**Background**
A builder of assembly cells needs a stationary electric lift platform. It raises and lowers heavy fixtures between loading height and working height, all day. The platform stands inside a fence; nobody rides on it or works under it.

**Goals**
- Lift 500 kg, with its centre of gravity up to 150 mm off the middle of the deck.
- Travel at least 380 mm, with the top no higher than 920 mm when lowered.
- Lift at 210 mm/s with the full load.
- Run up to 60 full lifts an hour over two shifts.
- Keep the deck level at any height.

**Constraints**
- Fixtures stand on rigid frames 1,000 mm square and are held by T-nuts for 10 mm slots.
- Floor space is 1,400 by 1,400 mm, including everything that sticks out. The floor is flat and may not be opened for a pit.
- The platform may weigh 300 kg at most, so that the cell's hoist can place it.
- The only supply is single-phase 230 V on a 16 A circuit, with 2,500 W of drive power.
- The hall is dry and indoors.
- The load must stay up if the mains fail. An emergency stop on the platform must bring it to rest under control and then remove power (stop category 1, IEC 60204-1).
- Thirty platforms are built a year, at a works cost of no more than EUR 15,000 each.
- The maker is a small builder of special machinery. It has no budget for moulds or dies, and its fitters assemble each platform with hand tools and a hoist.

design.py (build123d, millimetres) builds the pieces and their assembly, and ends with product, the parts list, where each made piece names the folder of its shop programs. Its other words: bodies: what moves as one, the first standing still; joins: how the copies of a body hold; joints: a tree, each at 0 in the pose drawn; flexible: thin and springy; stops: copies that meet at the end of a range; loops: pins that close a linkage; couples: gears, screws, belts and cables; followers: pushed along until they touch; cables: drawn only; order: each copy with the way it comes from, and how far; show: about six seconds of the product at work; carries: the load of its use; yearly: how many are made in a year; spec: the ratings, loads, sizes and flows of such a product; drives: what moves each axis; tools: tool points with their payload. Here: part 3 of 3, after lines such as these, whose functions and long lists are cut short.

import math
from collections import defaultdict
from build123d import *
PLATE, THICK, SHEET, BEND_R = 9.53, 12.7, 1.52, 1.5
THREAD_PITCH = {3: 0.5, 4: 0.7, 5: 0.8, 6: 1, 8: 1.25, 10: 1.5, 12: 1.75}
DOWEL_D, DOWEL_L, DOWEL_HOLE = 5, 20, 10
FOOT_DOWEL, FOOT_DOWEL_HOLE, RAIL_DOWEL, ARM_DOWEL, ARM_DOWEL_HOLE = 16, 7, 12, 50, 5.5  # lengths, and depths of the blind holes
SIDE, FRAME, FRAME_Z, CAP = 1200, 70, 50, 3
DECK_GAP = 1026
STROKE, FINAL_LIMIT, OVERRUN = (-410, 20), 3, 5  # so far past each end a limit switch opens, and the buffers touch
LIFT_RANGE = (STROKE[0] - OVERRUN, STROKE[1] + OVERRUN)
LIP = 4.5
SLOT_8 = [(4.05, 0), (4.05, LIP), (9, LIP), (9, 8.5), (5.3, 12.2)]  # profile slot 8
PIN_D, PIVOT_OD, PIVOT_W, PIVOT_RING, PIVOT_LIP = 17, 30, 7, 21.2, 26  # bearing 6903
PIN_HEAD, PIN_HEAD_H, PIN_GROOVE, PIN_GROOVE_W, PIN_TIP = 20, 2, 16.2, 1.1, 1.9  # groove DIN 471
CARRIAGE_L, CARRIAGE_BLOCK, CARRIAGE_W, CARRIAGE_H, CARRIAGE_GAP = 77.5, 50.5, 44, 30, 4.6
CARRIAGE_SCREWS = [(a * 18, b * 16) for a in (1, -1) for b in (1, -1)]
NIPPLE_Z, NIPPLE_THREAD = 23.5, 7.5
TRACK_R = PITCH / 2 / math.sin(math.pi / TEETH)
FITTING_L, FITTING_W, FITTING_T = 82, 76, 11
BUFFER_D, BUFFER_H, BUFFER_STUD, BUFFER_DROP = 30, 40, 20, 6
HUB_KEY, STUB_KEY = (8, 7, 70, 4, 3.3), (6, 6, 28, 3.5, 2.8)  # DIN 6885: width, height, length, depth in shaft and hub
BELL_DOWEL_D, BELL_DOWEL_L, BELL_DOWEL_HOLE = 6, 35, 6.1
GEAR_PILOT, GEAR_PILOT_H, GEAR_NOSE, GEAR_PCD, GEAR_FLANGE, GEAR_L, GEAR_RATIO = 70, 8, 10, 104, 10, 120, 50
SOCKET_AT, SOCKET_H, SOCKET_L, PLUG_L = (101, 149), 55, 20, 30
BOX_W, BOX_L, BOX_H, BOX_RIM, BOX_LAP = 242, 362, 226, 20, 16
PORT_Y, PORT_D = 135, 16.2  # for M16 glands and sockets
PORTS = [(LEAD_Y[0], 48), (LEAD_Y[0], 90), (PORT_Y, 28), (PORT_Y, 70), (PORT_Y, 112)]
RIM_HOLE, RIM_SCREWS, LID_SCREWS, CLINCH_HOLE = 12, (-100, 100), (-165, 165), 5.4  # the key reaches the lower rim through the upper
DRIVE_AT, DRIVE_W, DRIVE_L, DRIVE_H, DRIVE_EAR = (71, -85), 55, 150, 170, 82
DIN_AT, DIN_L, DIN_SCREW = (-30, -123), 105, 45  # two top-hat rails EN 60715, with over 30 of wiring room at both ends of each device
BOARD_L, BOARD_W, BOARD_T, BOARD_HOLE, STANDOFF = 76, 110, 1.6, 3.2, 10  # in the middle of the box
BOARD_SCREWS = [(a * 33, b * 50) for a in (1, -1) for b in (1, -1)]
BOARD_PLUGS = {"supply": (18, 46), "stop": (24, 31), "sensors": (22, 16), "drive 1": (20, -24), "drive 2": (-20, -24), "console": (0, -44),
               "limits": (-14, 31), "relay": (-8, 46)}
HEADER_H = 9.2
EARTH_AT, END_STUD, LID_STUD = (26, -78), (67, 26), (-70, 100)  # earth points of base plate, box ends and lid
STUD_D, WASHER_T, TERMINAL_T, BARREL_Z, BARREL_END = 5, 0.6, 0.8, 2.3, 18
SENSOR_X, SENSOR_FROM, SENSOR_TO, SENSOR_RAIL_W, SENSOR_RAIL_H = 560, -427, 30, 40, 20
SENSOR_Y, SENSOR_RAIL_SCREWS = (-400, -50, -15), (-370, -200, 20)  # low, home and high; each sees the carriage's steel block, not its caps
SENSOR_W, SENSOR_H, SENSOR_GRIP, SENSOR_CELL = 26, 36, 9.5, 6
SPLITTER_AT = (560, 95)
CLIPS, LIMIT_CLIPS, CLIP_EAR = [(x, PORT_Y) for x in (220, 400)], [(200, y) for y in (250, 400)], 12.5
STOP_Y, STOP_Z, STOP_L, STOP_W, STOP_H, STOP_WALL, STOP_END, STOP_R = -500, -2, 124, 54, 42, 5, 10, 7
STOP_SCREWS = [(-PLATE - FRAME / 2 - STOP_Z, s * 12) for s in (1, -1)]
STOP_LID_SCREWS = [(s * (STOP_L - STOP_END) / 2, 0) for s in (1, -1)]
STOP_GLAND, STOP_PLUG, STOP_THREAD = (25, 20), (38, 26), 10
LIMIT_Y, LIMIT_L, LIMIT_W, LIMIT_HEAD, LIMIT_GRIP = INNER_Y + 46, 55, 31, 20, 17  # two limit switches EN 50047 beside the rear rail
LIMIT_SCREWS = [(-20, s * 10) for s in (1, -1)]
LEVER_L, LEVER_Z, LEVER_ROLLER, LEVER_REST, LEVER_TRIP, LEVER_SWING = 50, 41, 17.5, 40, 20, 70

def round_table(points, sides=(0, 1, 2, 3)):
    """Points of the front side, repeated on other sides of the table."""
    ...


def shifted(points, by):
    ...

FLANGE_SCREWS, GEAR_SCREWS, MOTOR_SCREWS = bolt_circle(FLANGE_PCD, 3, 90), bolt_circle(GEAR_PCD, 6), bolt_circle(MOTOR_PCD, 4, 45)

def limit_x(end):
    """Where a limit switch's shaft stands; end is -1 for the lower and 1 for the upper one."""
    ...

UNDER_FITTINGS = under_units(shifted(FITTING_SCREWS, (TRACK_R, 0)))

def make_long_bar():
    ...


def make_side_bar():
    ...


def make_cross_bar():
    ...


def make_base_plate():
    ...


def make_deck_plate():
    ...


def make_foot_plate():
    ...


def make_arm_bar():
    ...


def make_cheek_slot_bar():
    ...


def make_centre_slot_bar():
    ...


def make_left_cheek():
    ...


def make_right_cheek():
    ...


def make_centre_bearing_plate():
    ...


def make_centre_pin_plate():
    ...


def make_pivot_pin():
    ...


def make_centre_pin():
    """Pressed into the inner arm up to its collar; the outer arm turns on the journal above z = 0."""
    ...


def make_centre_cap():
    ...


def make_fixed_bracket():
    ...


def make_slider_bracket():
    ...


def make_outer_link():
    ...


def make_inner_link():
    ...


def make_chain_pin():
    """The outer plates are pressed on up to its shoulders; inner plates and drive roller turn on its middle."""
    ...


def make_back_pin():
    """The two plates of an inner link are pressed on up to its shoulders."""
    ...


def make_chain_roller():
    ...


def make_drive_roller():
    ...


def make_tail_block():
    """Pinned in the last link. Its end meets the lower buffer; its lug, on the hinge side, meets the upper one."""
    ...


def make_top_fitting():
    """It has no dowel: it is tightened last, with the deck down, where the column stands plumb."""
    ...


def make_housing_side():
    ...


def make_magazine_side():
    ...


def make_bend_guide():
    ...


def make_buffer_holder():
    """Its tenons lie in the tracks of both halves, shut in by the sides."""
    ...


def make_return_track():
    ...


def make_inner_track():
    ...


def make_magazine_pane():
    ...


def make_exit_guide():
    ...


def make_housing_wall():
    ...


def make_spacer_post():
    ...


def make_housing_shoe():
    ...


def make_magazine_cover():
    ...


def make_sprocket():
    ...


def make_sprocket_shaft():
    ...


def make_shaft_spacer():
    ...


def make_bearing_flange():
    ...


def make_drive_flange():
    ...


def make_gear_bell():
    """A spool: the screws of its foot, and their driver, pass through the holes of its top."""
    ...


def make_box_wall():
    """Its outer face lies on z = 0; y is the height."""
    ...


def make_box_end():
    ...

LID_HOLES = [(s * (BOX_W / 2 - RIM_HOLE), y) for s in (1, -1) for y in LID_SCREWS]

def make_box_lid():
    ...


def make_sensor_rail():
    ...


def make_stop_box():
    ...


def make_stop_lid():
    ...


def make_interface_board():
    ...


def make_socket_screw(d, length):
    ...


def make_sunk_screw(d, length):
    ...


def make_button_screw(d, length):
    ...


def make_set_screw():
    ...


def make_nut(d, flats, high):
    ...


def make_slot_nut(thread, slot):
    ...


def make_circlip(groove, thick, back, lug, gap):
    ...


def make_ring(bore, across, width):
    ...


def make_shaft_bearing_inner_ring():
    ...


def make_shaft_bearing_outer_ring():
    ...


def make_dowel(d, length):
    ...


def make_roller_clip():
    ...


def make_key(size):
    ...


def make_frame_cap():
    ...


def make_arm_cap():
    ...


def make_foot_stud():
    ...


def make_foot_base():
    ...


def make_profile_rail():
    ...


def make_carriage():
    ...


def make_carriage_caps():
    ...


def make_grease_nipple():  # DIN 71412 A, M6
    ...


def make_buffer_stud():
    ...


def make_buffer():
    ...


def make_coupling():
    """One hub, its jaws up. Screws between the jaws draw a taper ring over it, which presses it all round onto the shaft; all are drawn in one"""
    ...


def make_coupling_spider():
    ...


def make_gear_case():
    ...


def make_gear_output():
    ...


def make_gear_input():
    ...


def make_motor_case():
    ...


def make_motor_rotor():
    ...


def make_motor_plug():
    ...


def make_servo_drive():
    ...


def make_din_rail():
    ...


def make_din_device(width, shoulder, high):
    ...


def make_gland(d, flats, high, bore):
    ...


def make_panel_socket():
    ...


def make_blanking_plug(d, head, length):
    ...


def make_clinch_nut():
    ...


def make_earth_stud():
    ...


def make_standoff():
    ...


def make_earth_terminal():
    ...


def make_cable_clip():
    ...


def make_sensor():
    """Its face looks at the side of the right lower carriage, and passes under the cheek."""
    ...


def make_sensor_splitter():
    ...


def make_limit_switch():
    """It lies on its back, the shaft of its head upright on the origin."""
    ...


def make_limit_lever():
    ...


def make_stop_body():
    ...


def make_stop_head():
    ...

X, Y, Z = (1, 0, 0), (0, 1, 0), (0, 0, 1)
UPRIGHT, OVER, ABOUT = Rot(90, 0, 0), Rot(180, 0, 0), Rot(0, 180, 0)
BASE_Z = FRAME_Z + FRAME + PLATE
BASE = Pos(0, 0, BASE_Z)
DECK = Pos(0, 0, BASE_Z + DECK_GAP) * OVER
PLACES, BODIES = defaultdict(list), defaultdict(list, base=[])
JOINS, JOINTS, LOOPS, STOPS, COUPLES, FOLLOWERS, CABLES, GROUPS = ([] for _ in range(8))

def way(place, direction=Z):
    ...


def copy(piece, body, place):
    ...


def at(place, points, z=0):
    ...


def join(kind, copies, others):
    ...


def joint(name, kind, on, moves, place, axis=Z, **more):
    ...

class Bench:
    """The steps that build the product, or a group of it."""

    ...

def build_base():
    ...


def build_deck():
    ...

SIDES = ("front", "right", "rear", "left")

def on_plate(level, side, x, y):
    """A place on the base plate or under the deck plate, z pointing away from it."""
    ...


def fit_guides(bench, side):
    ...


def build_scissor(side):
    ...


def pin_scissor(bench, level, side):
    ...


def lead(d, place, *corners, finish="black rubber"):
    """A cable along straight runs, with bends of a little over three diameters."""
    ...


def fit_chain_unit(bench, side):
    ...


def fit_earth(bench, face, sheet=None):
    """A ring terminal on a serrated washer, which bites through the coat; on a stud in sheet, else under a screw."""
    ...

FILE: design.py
def fit_control_box(bench):
    shell, walls = Bench("box shell"), [BASE * Rot(0, 0, a) * Pos(BOX_W / 2, 0) * Rot(0, 0, -90) * UPRIGHT for a in (0, 180)]
    sides = shell.put("Box wall", *walls, side=Y)
    for wall, side in zip(walls, sides):
        join("press", shell.put("Clinch nut", *[wall * Pos(x, BOX_H - SHEET, RIM_HOLE) * UPRIGHT for x in LID_SCREWS], travel=10), [side])
    earths = []
    for place in [BASE * Rot(0, 0, a) * Pos(0, BOX_L / 2, BOX_H / 2) * UPRIGHT * Rot(0, 0, 90) for a in (0, 180)]:
        end = shell.put("Box end", place, side=(0, 0, -1))
        join("weld", end, sides)
        earths.append(fit_earth(shell, place * Pos(*END_STUD, SHEET) * Rot(0, 0, -90), end))
    for wall, fittings in zip(walls, (["Cable gland"] * 5, ["Cable gland"] * 2 + ["Mains inlet", "Blanking plug", "Console socket"])):
        for piece, (y, z) in zip(fittings, PORTS):
            shell.put(piece, wall * Pos(-y, z) * OVER, travel=20)
            shell.put("Panel nut", wall * Pos(-y, z, SHEET), travel=20)
    bench.take(shell, Z, 300)
    bench.screws("Socket screw M5x10", BASE, round_table([(BOX_W / 2 - RIM_HOLE, y) for y in RIM_SCREWS], (0, 2)), SHEET)
    earths.append(fit_earth(bench, BASE * Pos(*EARTH_AT)))
    bench.put("Standoff", *at(BASE, BOARD_SCREWS))
    bench.put("Interface board", BASE * Pos(0, 0, STANDOFF), travel=BOX_H)
    bench.screws("Socket screw M3x6", BASE, BOARD_SCREWS, STANDOFF + BOARD_T)
    for half, devices in ((BASE, {"Circuit breaker": -20, "Terminal block": 12}), (BASE * Rot(0, 0, 180), {"Power supply": -28, "Safety relay": 25})):
        rail, drive = half * Pos(*DIN_AT), half * Pos(*DRIVE_AT)
        din = bench.put("DIN rail", rail, travel=BOX_H)
        bench.screws("Socket screw M5x10", rail, [(0, DIN_SCREW), (0, -DIN_SCREW)], 1)
        bench.put("Servo drive", drive, travel=BOX_H)
        bench.screws("Socket screw M5x12", drive, [(0, DRIVE_EAR), (0, -DRIVE_EAR)], 4)
        for piece, y in devices.items():
            join("snap", bench.put(piece, rail * Pos(0, y), travel=BOX_H), din)
    lid = Bench("box lid")
    earths.append(fit_earth(lid, BASE * Pos(*LID_STUD, BOX_H) * OVER, lid.put("Box lid", BASE * Pos(0, 0, BOX_H))))
    bench.take(lid, Z, 40)
    bench.screws("Button screw M4x10", BASE, LID_HOLES, BOX_H + SHEET)
    return earths


def fit_sensors(bench):
    rail = BASE * Pos(SENSOR_X, 0) * Rot(0, 0, 90)
    group = Bench("sensor rail")
    group.put("Sensor rail", rail)
    group.put("Sensor slot nut", *at(rail, [(y, 0) for y in SENSOR_Y], SENSOR_RAIL_H - LIP), side=X, travel=SENSOR_TO - SENSOR_FROM)
    bench.take(group, Z, 40)
    bench.put("Socket screw M4x16", *at(rail, [(y, 0) for y in SENSOR_RAIL_SCREWS], SENSOR_RAIL_H - SLOT_8[-1][1]))
    seats = [(SENSOR_X, y) for y in SENSOR_Y]
    bench.steps.append({"put": [copy("Travel sensor", "base", place) for place in at(BASE, seats, SENSOR_RAIL_H)], "path": [[0, 0, 3], [100, 0, 0]]})
    bench.put("Socket screw M5x20", *at(BASE, seats, SENSOR_RAIL_H + SENSOR_GRIP), travel=50)
    bench.put("Sensor splitter", BASE * Pos(*SPLITTER_AT))
    bench.screws("Socket screw M4x25", BASE * Pos(*SPLITTER_AT), [(-13, 15), (13, 15)], 18)
    bench.put("Cable clip", *at(BASE, CLIPS))
    bench.screws("Socket screw M5x12", BASE, shifted(CLIPS, (0, -CLIP_EAR)), 3)
    box = BASE * Pos(SIDE / 2, STOP_Y, STOP_Z) * Rot(0, 90, 0) * Rot(0, 0, 180)
    bench.put("Stop box", box)
    bench.put("Socket screw M8x16", *at(box, STOP_SCREWS, STOP_WALL), travel=60)
    bench.put("Stop gland", box * Pos(STOP_GLAND[0], -STOP_W / 2, STOP_GLAND[1]) * UPRIGHT, travel=12)
    bench.put("Stop plug", box * Pos(STOP_PLUG[0], STOP_W / 2, STOP_PLUG[1]) * UPRIGHT * OVER, travel=12)
    lid, button = Bench("stop button"), box * Pos(0, 0, STOP_H + SHEET)
    lid.put("Stop lid", box * Pos(0, 0, STOP_H))
    parts = lid.step([copy("Stop button head", "stop button", button), copy("Stop button body", "base", button)], way(box), 40)
    lid.put("Stop button nut", box * Pos(0, 0, STOP_H) * OVER)
    bench.take(lid, way(box), 40)
    bench.screws("Button screw M4x10", box, STOP_LID_SCREWS, STOP_H + SHEET)
    joint("stop button", "slide", "base", "stop button", button, (0, 0, -1), range=[0, 4], holds_by=parts)


def fit_limits(bench, slider):
    """The rear slider's lug pushes their rollers."""
    for name, end in (("lower limit", -1), ("upper limit", 1)):
        shaft = on_plate("base", 2, limit_x(end), LIMIT_Y)
        switch, lever = shaft * Rot(0, 0, 180 * (end < 0)), shaft * Pos(0, 0, LEVER_Z) * Rot(0, 0, -90 - end * LEVER_REST)
        parts = bench.step([copy("Limit lever", name, lever), copy("Limit switch", "base", switch)], Z, 60)
        bench.put("Socket screw M4x25", *at(switch, LIMIT_SCREWS, LIMIT_GRIP), travel=45)
        joint(name, "hinge", "base", name, lever, (0, 0, end), range=[0, LEVER_SWING])
        FOLLOWERS.append({"joint": name, "between": [parts[0], slider], "toward": -1})
    bench.put("Cable clip", *[clip * Rot(0, 0, 90) for clip in at(BASE, LIMIT_CLIPS)])
    bench.screws("Socket screw M5x12", BASE, shifted(LIMIT_CLIPS, (CLIP_EAR, 0)), 3)


LINE = Bench()
joint("lift", "slide", "base", "deck", DECK * OVER, range=list(LIFT_RANGE))
LINE.take(build_base(), Z, 100)
DECK_GROUP = build_deck()
SLIDERS = [fit_guides(bench, each) for bench in (LINE, DECK_GROUP) for each in range(4)]
fit_limits(LINE, SLIDERS[SIDES.index("rear")])
SERVOS = [fit_chain_unit(LINE, each) for each in (0, 2)]
REAR_EARTH, FRONT_EARTH, BASE_EARTH, LID_EARTH = fit_control_box(LINE)
# Until the deck is pinned, the shop's rail clamps hold all eight carriages, and so keep the scissors up.
for each in range(4):
    LINE.take(build_scissor(each), Z, 100)
    pin_scissor(LINE, "base", each)
fit_sensors(LINE)
LINE.take(DECK_GROUP, Z, 150)
for each in range(4):
    pin_scissor(LINE, "deck", each)
LINE.put("Bright screw M8x20", *at(DECK, [(x, -y) for x, y in UNDER_FITTINGS], FITTING_T), travel=80, body="deck")


def on_board(plug, z=STANDOFF + BOARD_T + HEADER_H):
    return *BOARD_PLUGS[plug], z


# Line and neutral: mains inlet, breaker, terminal block; from there, with earth, to the two drives and the 24 V supply
for pin, pole, terminal, turn in ((-138, -152, -104, 34), (-135, -134, -114, 24)):
    lead(3, BASE, (-106, pin, 28), (-98, pin, 28), (-80, pole, 28), (-70, pole, 28))
    lead(3, BASE, (10, pole, 28), (turn, pole, 28), (turn, terminal, 28), (10, terminal, 28))
lead(6, BASE, (-14, -105, 45), (-14, -105, 190), (88, 42, 190), (88, 42, 130), (88, 0, 130))
lead(6, BASE, (-46, -105, 45), (-46, -105, 130), (-88, -60, 130), (-88, 0, 130))
lead(6, BASE, (-30, -105, 45), (-30, -105, 205), (15, 160, 205), (15, 160, 100))
# Earth wires: straight from the inlet to the terminal block, from there to the base plate and to the box, and in a slack loop to its lid
for corners in ([(-106, -132, 28), (-100, -132, 28), (-80, -111, 28), (-70, -111, 28)],
                [(3, -105, 40), (3, -105, 55), (BASE_EARTH[0], -170, 55), (BASE_EARTH[0], -170, BASE_EARTH[2]), BASE_EARTH],
                [(-22, -118, 45), (-22, -118, 140), (*FRONT_EARTH[:2], 140), FRONT_EARTH],
                [REAR_EARTH, (*REAR_EARTH[:2], 110), (REAR_EARTH[0], 140, 110), (REAR_EARTH[0], 140, 200), (LID_EARTH[0], 140, LID_EARTH[2]), LID_EARTH]):
    lead(3, BASE, *corners, finish="#b5c61f plastic")
# From the board to the 24 V supply, the safety relay, the two drives and the console socket
lead(4, BASE, (30, 140, 100), (30, 140, 165), on_board("supply", 165), on_board("supply"))
lead(5, BASE, (-2, 90, 85), (-2, 90, 125), on_board("relay", 125), on_board("relay"))
lead(4, BASE, (54, 0, 55), (54, 18, 55), (20, 18, 55), on_board("drive 1", 55), on_board("drive 1"))
lead(4, BASE, (-54, 0, 55), (-54, -24, 55), on_board("drive 2", 55), on_board("drive 2"))
lead(5, BASE, (-106, -135, 112), (-85, -135, 112), (-85, -80, 112), on_board("console", 112), on_board("console"))
# From the safety relay's contacts straight to each drive
lead(5, BASE, (46, 90, 110), (46, 90, 145), (54, 40, 145), (54, 0, 145))
lead(5, BASE, (12, 90, 110), (12, 90, 145), (0, -30, 145), (-54, -30, 145), (-54, 0, 145))
# Both limit switches, through one gland with a two-hole seal, to the board
for end in (-1, 1):
    x, y, z, plug = LIMIT_CLIPS[0][0] - 3.5 - 2.5 * end, -LIMIT_Y, 112 - 2.1 * end, BOARD_PLUGS["limits"]
    start = end * (LIMIT_HEAD / 2 + LIMIT_L) - limit_x(end)
    lead(4, BASE, (start, y, 15), (start + 20 * end, y, 15), (x, y, 5.5), (x, 215, 5.5), (x - 20, PORT_Y, z), (96, PORT_Y, z), (96, plug[1], z),
         (plug[0] + 8 * end, plug[1], z), (plug[0] + 8 * end, *on_board("limits")[1:]))
# Travel sensors to their splitter, its trunk to the board, and the stop button to the board
lead(4, BASE, (540, -400, 61), (540, -400, 76), (565, -360, 72), (575, -250, 22.5), (575, -90, 22.5), (573, 55, 60), (573, 85, 60), (573, 85, 34))
lead(4, BASE, (540, -50, 61), (540, -50, 88), (560, 85, 88), (560, 85, 34))
lead(4, BASE, (540, SENSOR_Y[2], 61), (540, SENSOR_Y[2], 76), (547, 85, 76), (547, 85, 34))
lead(5, BASE, (560, 117, 5.5), (560, 135, 5.5), (195, 135, 5.5), (160, 135, 28), (95, 135, 28), (95, 70, 28), (60, 30, 38), on_board("sensors", 38), on_board("sensors"))
lead(5, BASE, (620, -500, 3.5), (620, -500, 23), (620, -430, 23), (590, -330, 5.5), (590, 142, 5.5), (200, 142, 5.5), (165, 135, 70), (95, 135, 70), (95, 31, 70), on_board("stop", 70), on_board("stop"))

if __name__ == "__main__":
    def placed(piece, shape):
        return [place * shape for place in PLACES[piece]]

    assembly = Compound(children=[
        *placed("Long bar", make_long_bar()),  # Long bar
        *placed("Side bar", make_side_bar()),  # Side bar
        *placed("Cross bar", make_cross_bar()),  # Cross bar
        *placed("Arm bar", make_arm_bar()),  # Arm bar
        *placed("Sensor rail", make_sensor_rail()),  # Sensor rail
        *placed("Base plate", make_base_plate()),  # Base plate
        *placed("Deck plate", make_deck_plate()),  # Deck plate
        *placed("Left cheek", make_left_cheek()),  # Left cheek
        *placed("Right cheek", make_right_cheek()),  # Right cheek
        *placed("Centre bearing plate", make_centre_bearing_plate()),  # Centre bearing plate
        *placed("Centre pin plate", make_centre_pin_plate()),  # Centre pin plate
        *placed("Centre cap", make_centre_cap()),  # Centre cap
        *placed("Fixed bracket", make_fixed_bracket()),  # Fixed bracket
        *placed("Slider bracket", make_slider_bracket()),  # Slider bracket
        *placed("Housing side", make_housing_side()),  # Housing side
        *placed("Magazine side", make_magazine_side()),  # Magazine side
        *placed("Tail block", make_tail_block()),  # Tail block
        *placed("Inner track", make_inner_track()),  # Inner track
        *placed("Housing wall", make_housing_wall()),  # Housing wall
        *placed("Housing shoe", make_housing_shoe()),  # Housing shoe
        *placed("Spacer post", make_spacer_post()),  # Spacer post
        *placed("Bearing flange", make_bearing_flange()),  # Bearing flange
        *placed("Drive flange", make_drive_flange()),  # Drive flange
        *placed("Gear bell", make_gear_bell()),  # Gear bell
        *placed("Stop box", make_stop_box()),  # Stop box
        *placed("Stop lid", make_stop_lid()),  # Stop lid
        *placed("Foot plate", make_foot_plate()),  # Foot plate
        *placed("Cheek slot bar", make_cheek_slot_bar()),  # Cheek slot bar
        *placed("Centre slot bar", make_centre_slot_bar()),  # Centre slot bar
        *placed("Top fitting", make_top_fitting()),  # Top fitting
        *placed("Shaft spacer", make_shaft_spacer()),  # Shaft spacer
        *placed("Pivot pin", make_pivot_pin()),  # Pivot pin
        *placed("Centre pin", make_centre_pin()),  # Centre pin
        *placed("Outer link", make_outer_link()),  # Outer link
        *placed("Inner link", make_inner_link()),  # Inner link
        *placed("Sprocket", make_sprocket()),  # Sprocket
        *placed("Sprocket shaft", make_sprocket_shaft()),  # Sprocket shaft
        *placed("Chain pin", make_chain_pin()),  # Chain pin
        *placed("Back pin", make_back_pin()),  # Back pin
        *placed("Chain roller", make_chain_roller()),  # Chain roller
        *placed("Drive roller", make_drive_roller()),  # Drive roller
        *placed("Bend guide", make_bend_guide()),  # Bend guide
        *placed("Exit guide", make_exit_guide()),  # Exit guide
        *placed("Return track", make_return_track()),  # Return track
        *placed("Buffer holder", make_buffer_holder()),  # Buffer holder
        *placed("Magazine cover", make_magazine_cover()),  # Magazine cover
        *placed("Box wall", make_box_wall()),  # Box wall
        *placed("Box end", make_box_end()),  # Box end
        *placed("Box lid", make_box_lid()),  # Box lid
        *placed("Magazine pane", make_magazine_pane()),  # Magazine pane
        *placed("Interface board", make_interface_board()),  # Interface board
        *placed("Button screw M10x30", make_button_screw(10, 30)),  # Button screw M10x30
        *placed("Socket screw M8x20", make_socket_screw(8, 20)),  # Socket screw M8x20

        *placed("Countersunk screw M8x20", make_sunk_screw(8, 20)),  # Countersunk screw M8x20
        *placed("Socket screw M5x16", make_socket_screw(5, 16)),  # Socket screw M5x16
        *placed("Socket screw M5x10", make_socket_screw(5, 10)),  # Socket screw M5x10
        *placed("Bright screw M8x20", make_socket_screw(8, 20)),  # Bright screw M8x20
        *placed("Bright screw M6x20", make_socket_screw(6, 20)),  # Bright screw M6x20
        *placed("Bright screw M5x20", make_socket_screw(5, 20)),  # Bright screw M5x20
        *placed("Countersunk screw M5x20", make_sunk_screw(5, 20)),  # Countersunk screw M5x20
        *placed("Socket screw M6x25", make_socket_screw(6, 25)),  # Socket screw M6x25
        *placed("Bright screw M6x25", make_socket_screw(6, 25)),  # Bright screw M6x25
        *placed("Button screw M4x10", make_button_screw(4, 10)),  # Button screw M4x10
        *placed("Socket screw M8x16", make_socket_screw(8, 16)),  # Socket screw M8x16
        *placed("Socket screw M6x35", make_socket_screw(6, 35)),  # Socket screw M6x35
        *placed("Socket screw M5x20", make_socket_screw(5, 20)),  # Socket screw M5x20
        *placed("Bright screw M5x10", make_socket_screw(5, 10)),  # Bright screw M5x10
        *placed("Socket screw M3x6", make_socket_screw(3, 6)),  # Socket screw M3x6
        *placed("Socket screw M5x12", make_socket_screw(5, 12)),  # Socket screw M5x12
        *placed("Countersunk screw M6x20", make_sunk_screw(6, 20)),  # Countersunk screw M6x20
        *placed("Set screw M6x12", make_set_screw()),  # Set screw M6x12
        *placed("Socket screw M4x16", make_socket_screw(4, 16)),  # Socket screw M4x16
        *placed("Socket screw M4x25", make_socket_screw(4, 25)),  # Socket screw M4x25
        *placed("Pivot bearing inner ring", make_ring(PIN_D, PIVOT_RING, PIVOT_W)),  # Pivot bearing inner ring
        *placed("Pivot bearing outer ring", make_ring(PIVOT_RING + 0.1, PIVOT_OD, PIVOT_W)),  # Pivot bearing outer ring
        *placed("Shaft bearing inner ring", make_shaft_bearing_inner_ring()),  # Shaft bearing inner ring
        *placed("Shaft bearing outer ring", make_shaft_bearing_outer_ring()),  # Shaft bearing outer ring
        *placed("Dowel", make_dowel(DOWEL_D, DOWEL_L)),  # Dowel
        *placed("Dowel 5x12", make_dowel(DOWEL_D, RAIL_DOWEL)),  # Dowel 5x12
        *placed("Dowel 5x16", make_dowel(DOWEL_D, FOOT_DOWEL)),  # Dowel 5x16
        *placed("Dowel 5x20", make_dowel(DOWEL_D, DOWEL_L)),  # Dowel 5x20
        *placed("Dowel 5x50", make_dowel(DOWEL_D, ARM_DOWEL)),  # Dowel 5x50
        *placed("Dowel 6x35", make_dowel(BELL_DOWEL_D, BELL_DOWEL_L)),  # Dowel 6x35
        *placed("Foot nut", make_nut(12, 18, 10.8)),  # Foot nut
        *placed("Panel nut", make_nut(16, 19, 3)),  # Panel nut
        *placed("Clinch nut", make_clinch_nut()),  # Clinch nut
        *placed("Earth stud", make_earth_stud()),  # Earth stud
        *placed("Earth nut", make_nut(5, 8, 4.7)),  # Earth nut
        *placed("Serrated washer", make_ring(5.3, 10, WASHER_T)),  # Serrated washer
        *placed("Cable gland", make_gland(16, 19, 25, 9)),  # Cable gland
        *placed("Stop gland", make_gland(12, 15, 22, 6)),  # Stop gland
        *placed("Frame slot nut", make_slot_nut(8, 10)),  # Frame slot nut
        *placed("Sensor slot nut", make_slot_nut(5, 8)),  # Sensor slot nut
        *placed("Frame cap", make_frame_cap()),  # Frame cap
        *placed("Arm cap", make_arm_cap()),  # Arm cap
        *placed("Pivot circlip", make_circlip(PIN_GROOVE, 1, 2.3, 3.8, 3.3)),  # Pivot circlip
        *placed("Roller clip", make_roller_clip()),  # Roller clip
        *placed("Sprocket key", make_key(HUB_KEY)),  # Sprocket key
        *placed("Coupling key", make_key(STUB_KEY)),  # Coupling key
        *placed("Coupling", make_coupling()),  # Coupling
        *placed("Coupling spider", make_coupling_spider()),  # Coupling spider
        *placed("Foot stud", make_foot_stud()),  # Foot stud
        *placed("Foot base", make_foot_base()),  # Foot base
        *placed("Buffer stud", make_buffer_stud()),  # Buffer stud
        *placed("Buffer", make_buffer()),  # Buffer
        *placed("Profile rail", make_profile_rail()),  # Profile rail
        *placed("Carriage", make_carriage()),  # Carriage
        *placed("Carriage caps", make_carriage_caps()),  # Carriage caps
        *placed("Grease nipple", make_grease_nipple()),  # Grease nipple
        *placed("Gear head case", make_gear_case()),  # Gear head case
        *placed("Gear head output", make_gear_output()),  # Gear head output
        *placed("Gear head input", make_gear_input()),  # Gear head input
        *placed("Servo motor case", make_motor_case()),  # Servo motor case
        *placed("Servo motor rotor", make_motor_rotor()),  # Servo motor rotor
        *placed("Motor plug", make_motor_plug()),  # Motor plug
        *placed("Servo drive", make_servo_drive()),  # Servo drive
        *placed("DIN rail", make_din_rail()),  # DIN rail
        *placed("Power supply", make_din_device(40, 90, 100)),  # Power supply
        *placed("Safety relay", make_din_device(45, 85, 110)),  # Safety relay
        *placed("Circuit breaker", make_din_device(36, 45, 68)),  # Circuit breaker
        *placed("Terminal block", make_din_device(24, 40, 45)),  # Terminal block
        *placed("Mains inlet", make_panel_socket()),  # Mains inlet
        *placed("Console socket", make_panel_socket()),  # Console socket
        *placed("Blanking plug", make_blanking_plug(16, 20, 8)),  # Blanking plug
        *placed("Stop plug", make_blanking_plug(12, 14, 5)),  # Stop plug
        *placed("Earth terminal", make_earth_terminal()),  # Earth terminal
        *placed("Standoff", make_standoff()),  # Standoff
        *placed("Cable clip", make_cable_clip()),  # Cable clip
        *placed("Travel sensor", make_sensor()),  # Travel sensor
        *placed("Sensor splitter", make_sensor_splitter()),  # Sensor splitter
        *placed("Limit switch", make_limit_switch()),  # Limit switch
        *placed("Limit lever", make_limit_lever()),  # Limit lever
        *placed("Stop button body", make_stop_body()),  # Stop button body
        *placed("Stop button head", make_stop_head()),  # Stop button head
        *placed("Stop button nut", make_ring(16, 20, 4)),  # Stop button nut
    ])


def made(material, finish, *names, **more):
    return {name: {"folder": name.lower().replace(" ", "_"), "material": material, "finish": finish, **more} for name in names}


def thread(male, d, start, end, pitch=None):
    return {"male": male, "d": d, "pitch": pitch or THREAD_PITCH[d], "from": list(start), "to": list(end)}


def on_axis(male, d, start, end, pitch=None):
    return [thread(male, d, (0, 0, start), (0, 0, end), pitch)]


def bought(name, material, finish, grams, threads=None, **more):
    return {"bought": name, "material": material, "finish": finish, "grams": grams, **({"threads": threads} if threads else {}), **more}


BLACK, BLACK_STEEL, CLEAR_ANODISED = "black anodised", "blackened steel", "aluminium"
SCREW_KINDS = {"Socket": ("ISO4762", BLACK_STEEL), "Bright": ("ISO4762", "zinc steel"), "Countersunk": ("ISO10642", BLACK_STEEL), "Button": ("ISO7380", "zinc steel"), "Set": ("ISO4026", BLACK_STEEL)}
RAIL_UNIT = "linear ball guide size 20: profile rail 530 long and narrow carriage with green end caps, 17.8 kN"
GEAR_UNIT = "planetary gearbox size 90, two stages, 50:1, 180 N m rated, 290 N m peak, round flange, for servo frame 80"
MOTOR_UNIT = "AC servo motor frame 80, 230 V 1250 W, 4 N m, 3000 rpm, with 24 V spring brake 4 N m and multi-turn absolute encoder"
STOP_UNIT = "emergency stop button, one-piece body for a 16 mm hole, 30 mm head, twist release, 2 NC, 24 V 3 A"
FOOT_UNIT, BUFFER_UNIT = "levelling foot M12 x 50, base 50, 450 kg", "polyurethane buffer 90 Shore A with stud, 30 x 40, M8 x 20"
COUPLING_UNIT = "backlash-free jaw coupling size 28, 200 N m rated, 400 N m peak"
LIMIT_UNIT = "limit switch EN 50047 with adjustable roller lever, 2 NC positive opening, 24 V 3 A"
PAYLOAD, RATED_TORQUE, PEAK_TORQUE, GEAR_EFFICIENCY, CHAIN_EFFICIENCY = 500, 4, 6, 0.85, 0.84
# N at the deck for each N m of both motors, at the worst point of a pitch. With the payload off centre one chain lifts 3.8 kN, which takes 158 N m.
THRUST = 2 * GEAR_RATIO * GEAR_EFFICIENCY * CHAIN_EFFICIENCY * 1000 / TRACK_R

product = {
    "name": "Rigid chain scissor lift platform",
    "yearly": 30,
    "pieces": {
        **made("aluminium 6063-T6", CLEAR_ANODISED, "Long bar", "Side bar", "Cross bar", "Arm bar", "Sensor rail"),
        **made("aluminium 6061-T6", BLACK, "Base plate", "Deck plate", "Left cheek", "Right cheek", "Centre bearing plate", "Centre pin plate", "Centre cap",
               "Fixed bracket", "Slider bracket", "Housing side", "Magazine side", "Tail block", "Inner track", "Housing wall", "Housing shoe", "Spacer post",
               "Bearing flange", "Drive flange", "Gear bell"),
        **made("aluminium 6061-T6", CLEAR_ANODISED, "Stop box"),
        **made("aluminium 5052-H32", CLEAR_ANODISED, "Stop lid"),
        **made("mild steel S235", BLACK_STEEL, "Foot plate"),
        **made("steel C45", BLACK_STEEL, "Cheek slot bar", "Centre slot bar", "Top fitting", "Shaft spacer"),
        **made("alloy steel 42CrMo4", BLACK_STEEL, "Pivot pin", "Centre pin", "Sprocket", "Sprocket shaft"),
        **made("case-hardening steel 16MnCr5", BLACK_STEEL, "Chain pin", "Back pin"),
        **made("bearing steel 100Cr6", "ground steel", "Chain roller", "Drive roller"),
        **made("wear steel 450 HB", BLACK_STEEL, "Bend guide", "Exit guide", "Return track", "Buffer holder", "Outer link", "Inner link"),
        **made("steel DC01", "black paint", "Magazine cover", "Box wall", "Box end", "Box lid"),
        **made("acrylic", "clear", "Magazine pane"),
        **made("FR4", "green plastic", "Interface board"),
        # Every screw but the earth screw and those of lids and covers goes in with medium thread locker.
        **{name: {"bought": f"{standard} {name.split()[-1]}", "finish": finish}
           for name in PLACES for kind, (standard, finish) in SCREW_KINDS.items() if name.startswith(f"{kind} screw")},
        **{f"{name} bearing {ring} ring": {"bought": f"BEARING {size}", "finish": "ground steel"} for name, size in (("Pivot", 6903), ("Shaft", 6205)) for ring in ("inner", "outer")},
        "Dowel": {"bought": "ISO2338 5x20"},
        **{name: {"bought": f"ISO2338 {name.split()[-1]}", "finish": BLACK_STEEL} for name in PLACES if name.startswith("Dowel ")},
        "Foot nut": {"bought": "ISO4032 M12"},
        "Panel nut": bought("panel lock nut M16 x 1.5, 19 across flats", "brass", "nickel", 3, on_axis(False, 16, 0, 3, 1.5)),
        "Clinch nut": {"bought": "CLINCH M4"},
        "Earth stud": {"bought": "STUD M5x12"},
        "Earth nut": {"bought": "ISO4032 M5"},
        "Serrated washer": bought("serrated lock washer DIN 6798 A, 5.3 x 10 x 0.6", "spring steel", "zinc steel", 0.24),  # pressed flat
        "Roller clip": {"bought": "DIN6799 7", "finish": "zinc steel", "flexible": True},
        "Cable gland": {"bought": "GLAND M16", "finish": "black plastic"},
        "Stop gland": {"bought": "GLAND M12", "finish": "black plastic"},
        "Frame slot nut": bought("T-slot nut for profile, slot 10, M8, drop-in with ball, steel", "mild steel", "zinc steel", 17.7, on_axis(False, 8, 1.8, -7.5)),
        "Sensor slot nut": bought("T-slot nut for profile, slot 8, M5, drop-in with ball, steel", "mild steel", "zinc steel", 14.3, on_axis(False, 5, 1.2, -6.4)),
        "Frame cap": bought("end cap for profile 70 x 70", "pa6", "black plastic", 18),
        "Arm cap": bought("end cap for profile 40 x 80", "pa6", "black plastic", 11),
        "Pivot circlip": bought("shaft circlip DIN 471 17 x 1, groove 16.2 x 1.1", "spring steel", "blackened spring steel", 0.83, flexible=True),
        "Sprocket key": bought("parallel key DIN6885 A 8 x 7 x 70, steel C45", "steel C45", "bright steel", 30),
        "Coupling key": bought("parallel key DIN6885 A 6 x 6 x 28, steel C45", "steel C45", "bright steel", 7.6),
        "Coupling": bought(f"steel clamping ring hub, bore 22 with keyway, grips 300 N m, for {COUPLING_UNIT}", "steel", BLACK_STEEL, 850),
        "Coupling spider": bought(f"spider 64 Shore D for {COUPLING_UNIT}", "TPU", "green plastic", 25),
        "Foot stud": bought(FOOT_UNIT, "zinc steel", "zinc steel", 71.7, on_axis(True, 12, 0, 50)),
        "Foot base": bought(FOOT_UNIT, "pa6", "black plastic", 12.3),
        "Buffer stud": bought(BUFFER_UNIT, "zinc steel", "zinc steel", 17, on_axis(True, 8, 0, BUFFER_STUD)),
        "Buffer": bought(BUFFER_UNIT, "TPU", "black rubber", 32),
        "Profile rail": bought(RAIL_UNIT, "bearing steel", "ground steel", 1105),
        "Carriage": bought(RAIL_UNIT, "bearing steel", BLACK_STEEL, 280, [thread(False, 5, (x, y, CARRIAGE_H), (x, y, CARRIAGE_H - 6)) for x, y in CARRIAGE_SCREWS]),
        "Carriage caps": bought(RAIL_UNIT, "acetal", "#1f9d55 plastic", 20,
                                [thread(False, 6, (CARRIAGE_L / 2, 0, NIPPLE_Z), (CARRIAGE_L / 2 - NIPPLE_THREAD, 0, NIPPLE_Z))]),
        "Grease nipple": bought("grease nipple M6, DIN 71412 A, straight", "zinc steel", "zinc steel", 3.1, on_axis(True, 6, -5.5, 0)),
        "Gear head case": bought(GEAR_UNIT, "steel", "aluminium", 3100, [thread(False, 5, (x, y, GEAR_L), (x, y, GEAR_L - 14)) for x, y in MOTOR_SCREWS]),
        "Gear head output": bought(GEAR_UNIT, "steel", "bright steel", 900),
        "Gear head input": bought(GEAR_UNIT, "steel", "bright steel", 250),
        "Servo motor case": bought(MOTOR_UNIT, "aluminium", "black paint", 3200, [thread(True, 17, (11, SOCKET_H, z), (SOCKET_L, SOCKET_H, z), 1) for z in SOCKET_AT]),
        "Servo motor rotor": bought(MOTOR_UNIT, "steel", "bright steel", 820),
        "Motor plug": bought("keyed circular cable plug M17", "zinc", "nickel", 35, on_axis(False, 17, 0, 8, 1)),
        "Servo drive": bought("servo drive 230 V 1500 W with braking resistor, quick stop, safe torque off, suppressed brake output and CAN", "aluminium", "dark grey plastic", 1300),
        "DIN rail": bought("top-hat rail EN 60715, 35 x 7.5, 105 long", "steel", "zinc steel", 36),
        "Power supply": bought("DIN rail power supply 230 V to 24 V 60 W, 2.5 A", "pc", "grey plastic", 300),
        "Safety relay": bought("DIN rail safety relay 24 V 3.5 W, PL e, two channels with cross-fault detection, monitored reset, "
                               "force-guided contacts 5 A, 3 instant and 3 delayed", "pa6", "yellow plastic", 400),
        "Circuit breaker": bought("DIN rail circuit breaker 2 pole C16, 230 V", "pa6", "light grey plastic", 220),
        "Terminal block": bought("DIN rail distribution terminal block L, N, PE, 500 V 24 A", "pa6", "grey plastic", 70),
        "Mains inlet": bought("circular power connector M12 S, 2 + PE, panel, 630 V, 16 A", "brass", "nickel", 22, on_axis(True, 16, -15, 0, 1.5)),
        "Console socket": bought("panel socket M12, A-coded, 12 poles, with leads, 30 V 1.5 A", "brass", "nickel", 21, on_axis(True, 16, -15, 0, 1.5)),
        "Blanking plug": bought("blanking plug M16 x 1.5", "pa6", "black plastic", 2.5, on_axis(True, 16, -8, 0, 1.5)),
        "Stop plug": bought("blanking plug M12 x 1.5", "brass", "nickel", 5, on_axis(True, 12, -5, 0, 1.5)),
        "Earth terminal": bought("bare crimp ring terminal M5 for 2.5 mm2", "copper", "tin", 1),
        "Standoff": bought("brass board standoff M3 x 10 with stud", "brass", "brass", 2.2, on_axis(True, 3, -0.75, -6) + on_axis(False, 3, 10, 4)),
        "Cable clip": bought("P-clip for two cables, nylon, M5", "pa6", "black plastic", 2),
        "Travel sensor": bought("inductive block proximity sensor 24 V PNP, range 4 mm, for slot 8", "pa6", "black plastic", 60),
        "Sensor splitter": bought("sensor splitter box 3 x M8, 24 V", "pa6", "black plastic", 60),
        "Limit switch": bought(LIMIT_UNIT, "pa6", "black plastic", 75),
        "Limit lever": bought(LIMIT_UNIT, "steel", BLACK_STEEL, 25),
        "Stop button body": bought(STOP_UNIT, "pa6", "black plastic", 10, on_axis(True, 16, -9.5, -0.5, 1)),
        "Stop button head": bought(STOP_UNIT, "pa6", "red plastic", 6),
        "Stop button nut": bought(STOP_UNIT, "pa6", "grey plastic", 1.5, on_axis(False, 16, 0, 4, 1)),
    },
    "bodies": dict(BODIES),
    "joins": JOINS,
    "joints": JOINTS,
    "loops": LOOPS,
    # Each chain is stopped at its own tail, so no stop loads the scissors or twists the deck. A buffer (0.9 kN a mm) gives 12 mm to the
    # loaded deck at full speed, and 13 to the motor's peak; rails and limit levers leave room for 16.
    "stops": STOPS,
    "couples": COUPLES,
    "followers": FOLLOWERS,
    # Two like motors share this axis, one on each chain: the leading one is named, and the forces are those of both
    "drives": [{"joint": "lift", "by": SERVOS[0], "rated": round(THRUST * RATED_TORQUE, -2), "peak": round(THRUST * PEAK_TORQUE, -3), "speed": 210, "brake": True}],
    # The payload's centre may lie 150 mm off the middle. Scissors and chains are bare, so the table runs inside a fence.
    "tools": [{"on": "Deck plate-1", "at": [0, 0, BASE_Z + DECK_GAP + PLATE + FRAME], "payload_kg": PAYLOAD}],
    "carries": [{"on": [name for name in BODIES["deck"] if " bar-" in name], "newtons": round(9.81 * PAYLOAD)}],
    # Supply rails
    #   230 V AC, 16 A: mains inlet, two-pole breaker C16, terminal block; from there 3 x 1.5 mm2 to each drive (7 A, 11 A for a
    #     second) and to the 24 V supply. The inlet's earth goes straight to the terminal block; base plate, box and lid each have
    #     an earth wire of 2.5 mm2 on a screw or stud of its own.
    #   24 V DC, 2.5 A: DIN rail supply, to J1 of the interface board, fused there at 2 A and again for the console; 1.1 A with both brakes open.
    # Loads and inputs
    #   Front and rear motor, 1.25 kW, 6.5 A, 9.8 A peak: each on its own drive, by a cable of 4 x 1 + 2 x 0.34 mm2 with an M17 plug.
    #   Their brakes, 24 V 0.38 A each: on that drive's brake output, by the thin pair of the motor cable.
    #   Their absolute encoders, 5 V: on that drive's encoder input, by a screened cable with an M17 plug. The rear drive follows the
    #     front one over CAN (J4 to J5), and both stop if the encoders differ by 1 mm of chain. The CAN line (ISO 11898-2) ends in
    #     120 ohm on the board (R6), and at its other end in the console.
    #   Low, home and high travel sensor, PNP: by the splitter and its trunk to J3, and on to the inputs of both drives (J4, J5). Low and
    #     high switch 65 and 20 mm before the ends to creep speed and rated torque; the encoders end the stroke.
    #   Stop circuit, two NC channels, each from and back to the safety relay (J8): both limit switches (J7), the console's stop button
    #     and the fence's door switch (J6), the table's stop button (J2). A key held at the console bridges the limits, to drive off them.
    #   The relay's contacts are wired straight to the drives and never leave the box. An instant one starts a ramp of 0.1 s; 0.3 s later
    #     the delayed ones cut both torque enables and the brakes' 24 V (stop category 1). They close only after the reset button is
    #     pressed and let go. If the mains fail, the suppressors let the brakes close after 50 ms, when a rising deck has stopped.
    #   The console (start, reset, target height) plugs into the M12 socket, wired to J6. There is no fan: the box has vents.
    "cables": CABLES,
    "order": GROUPS + LINE.steps,
    "show": [{"move": {"lift": STROKE[0]}, "seconds": 3}, {"move": {"lift": STROKE[1]}, "seconds": 3.2}, {"move": {"lift": 0}, "seconds": 0.6}],
    "spec": {"grams": 270000, "volts": 230, "watts": 2500},
}
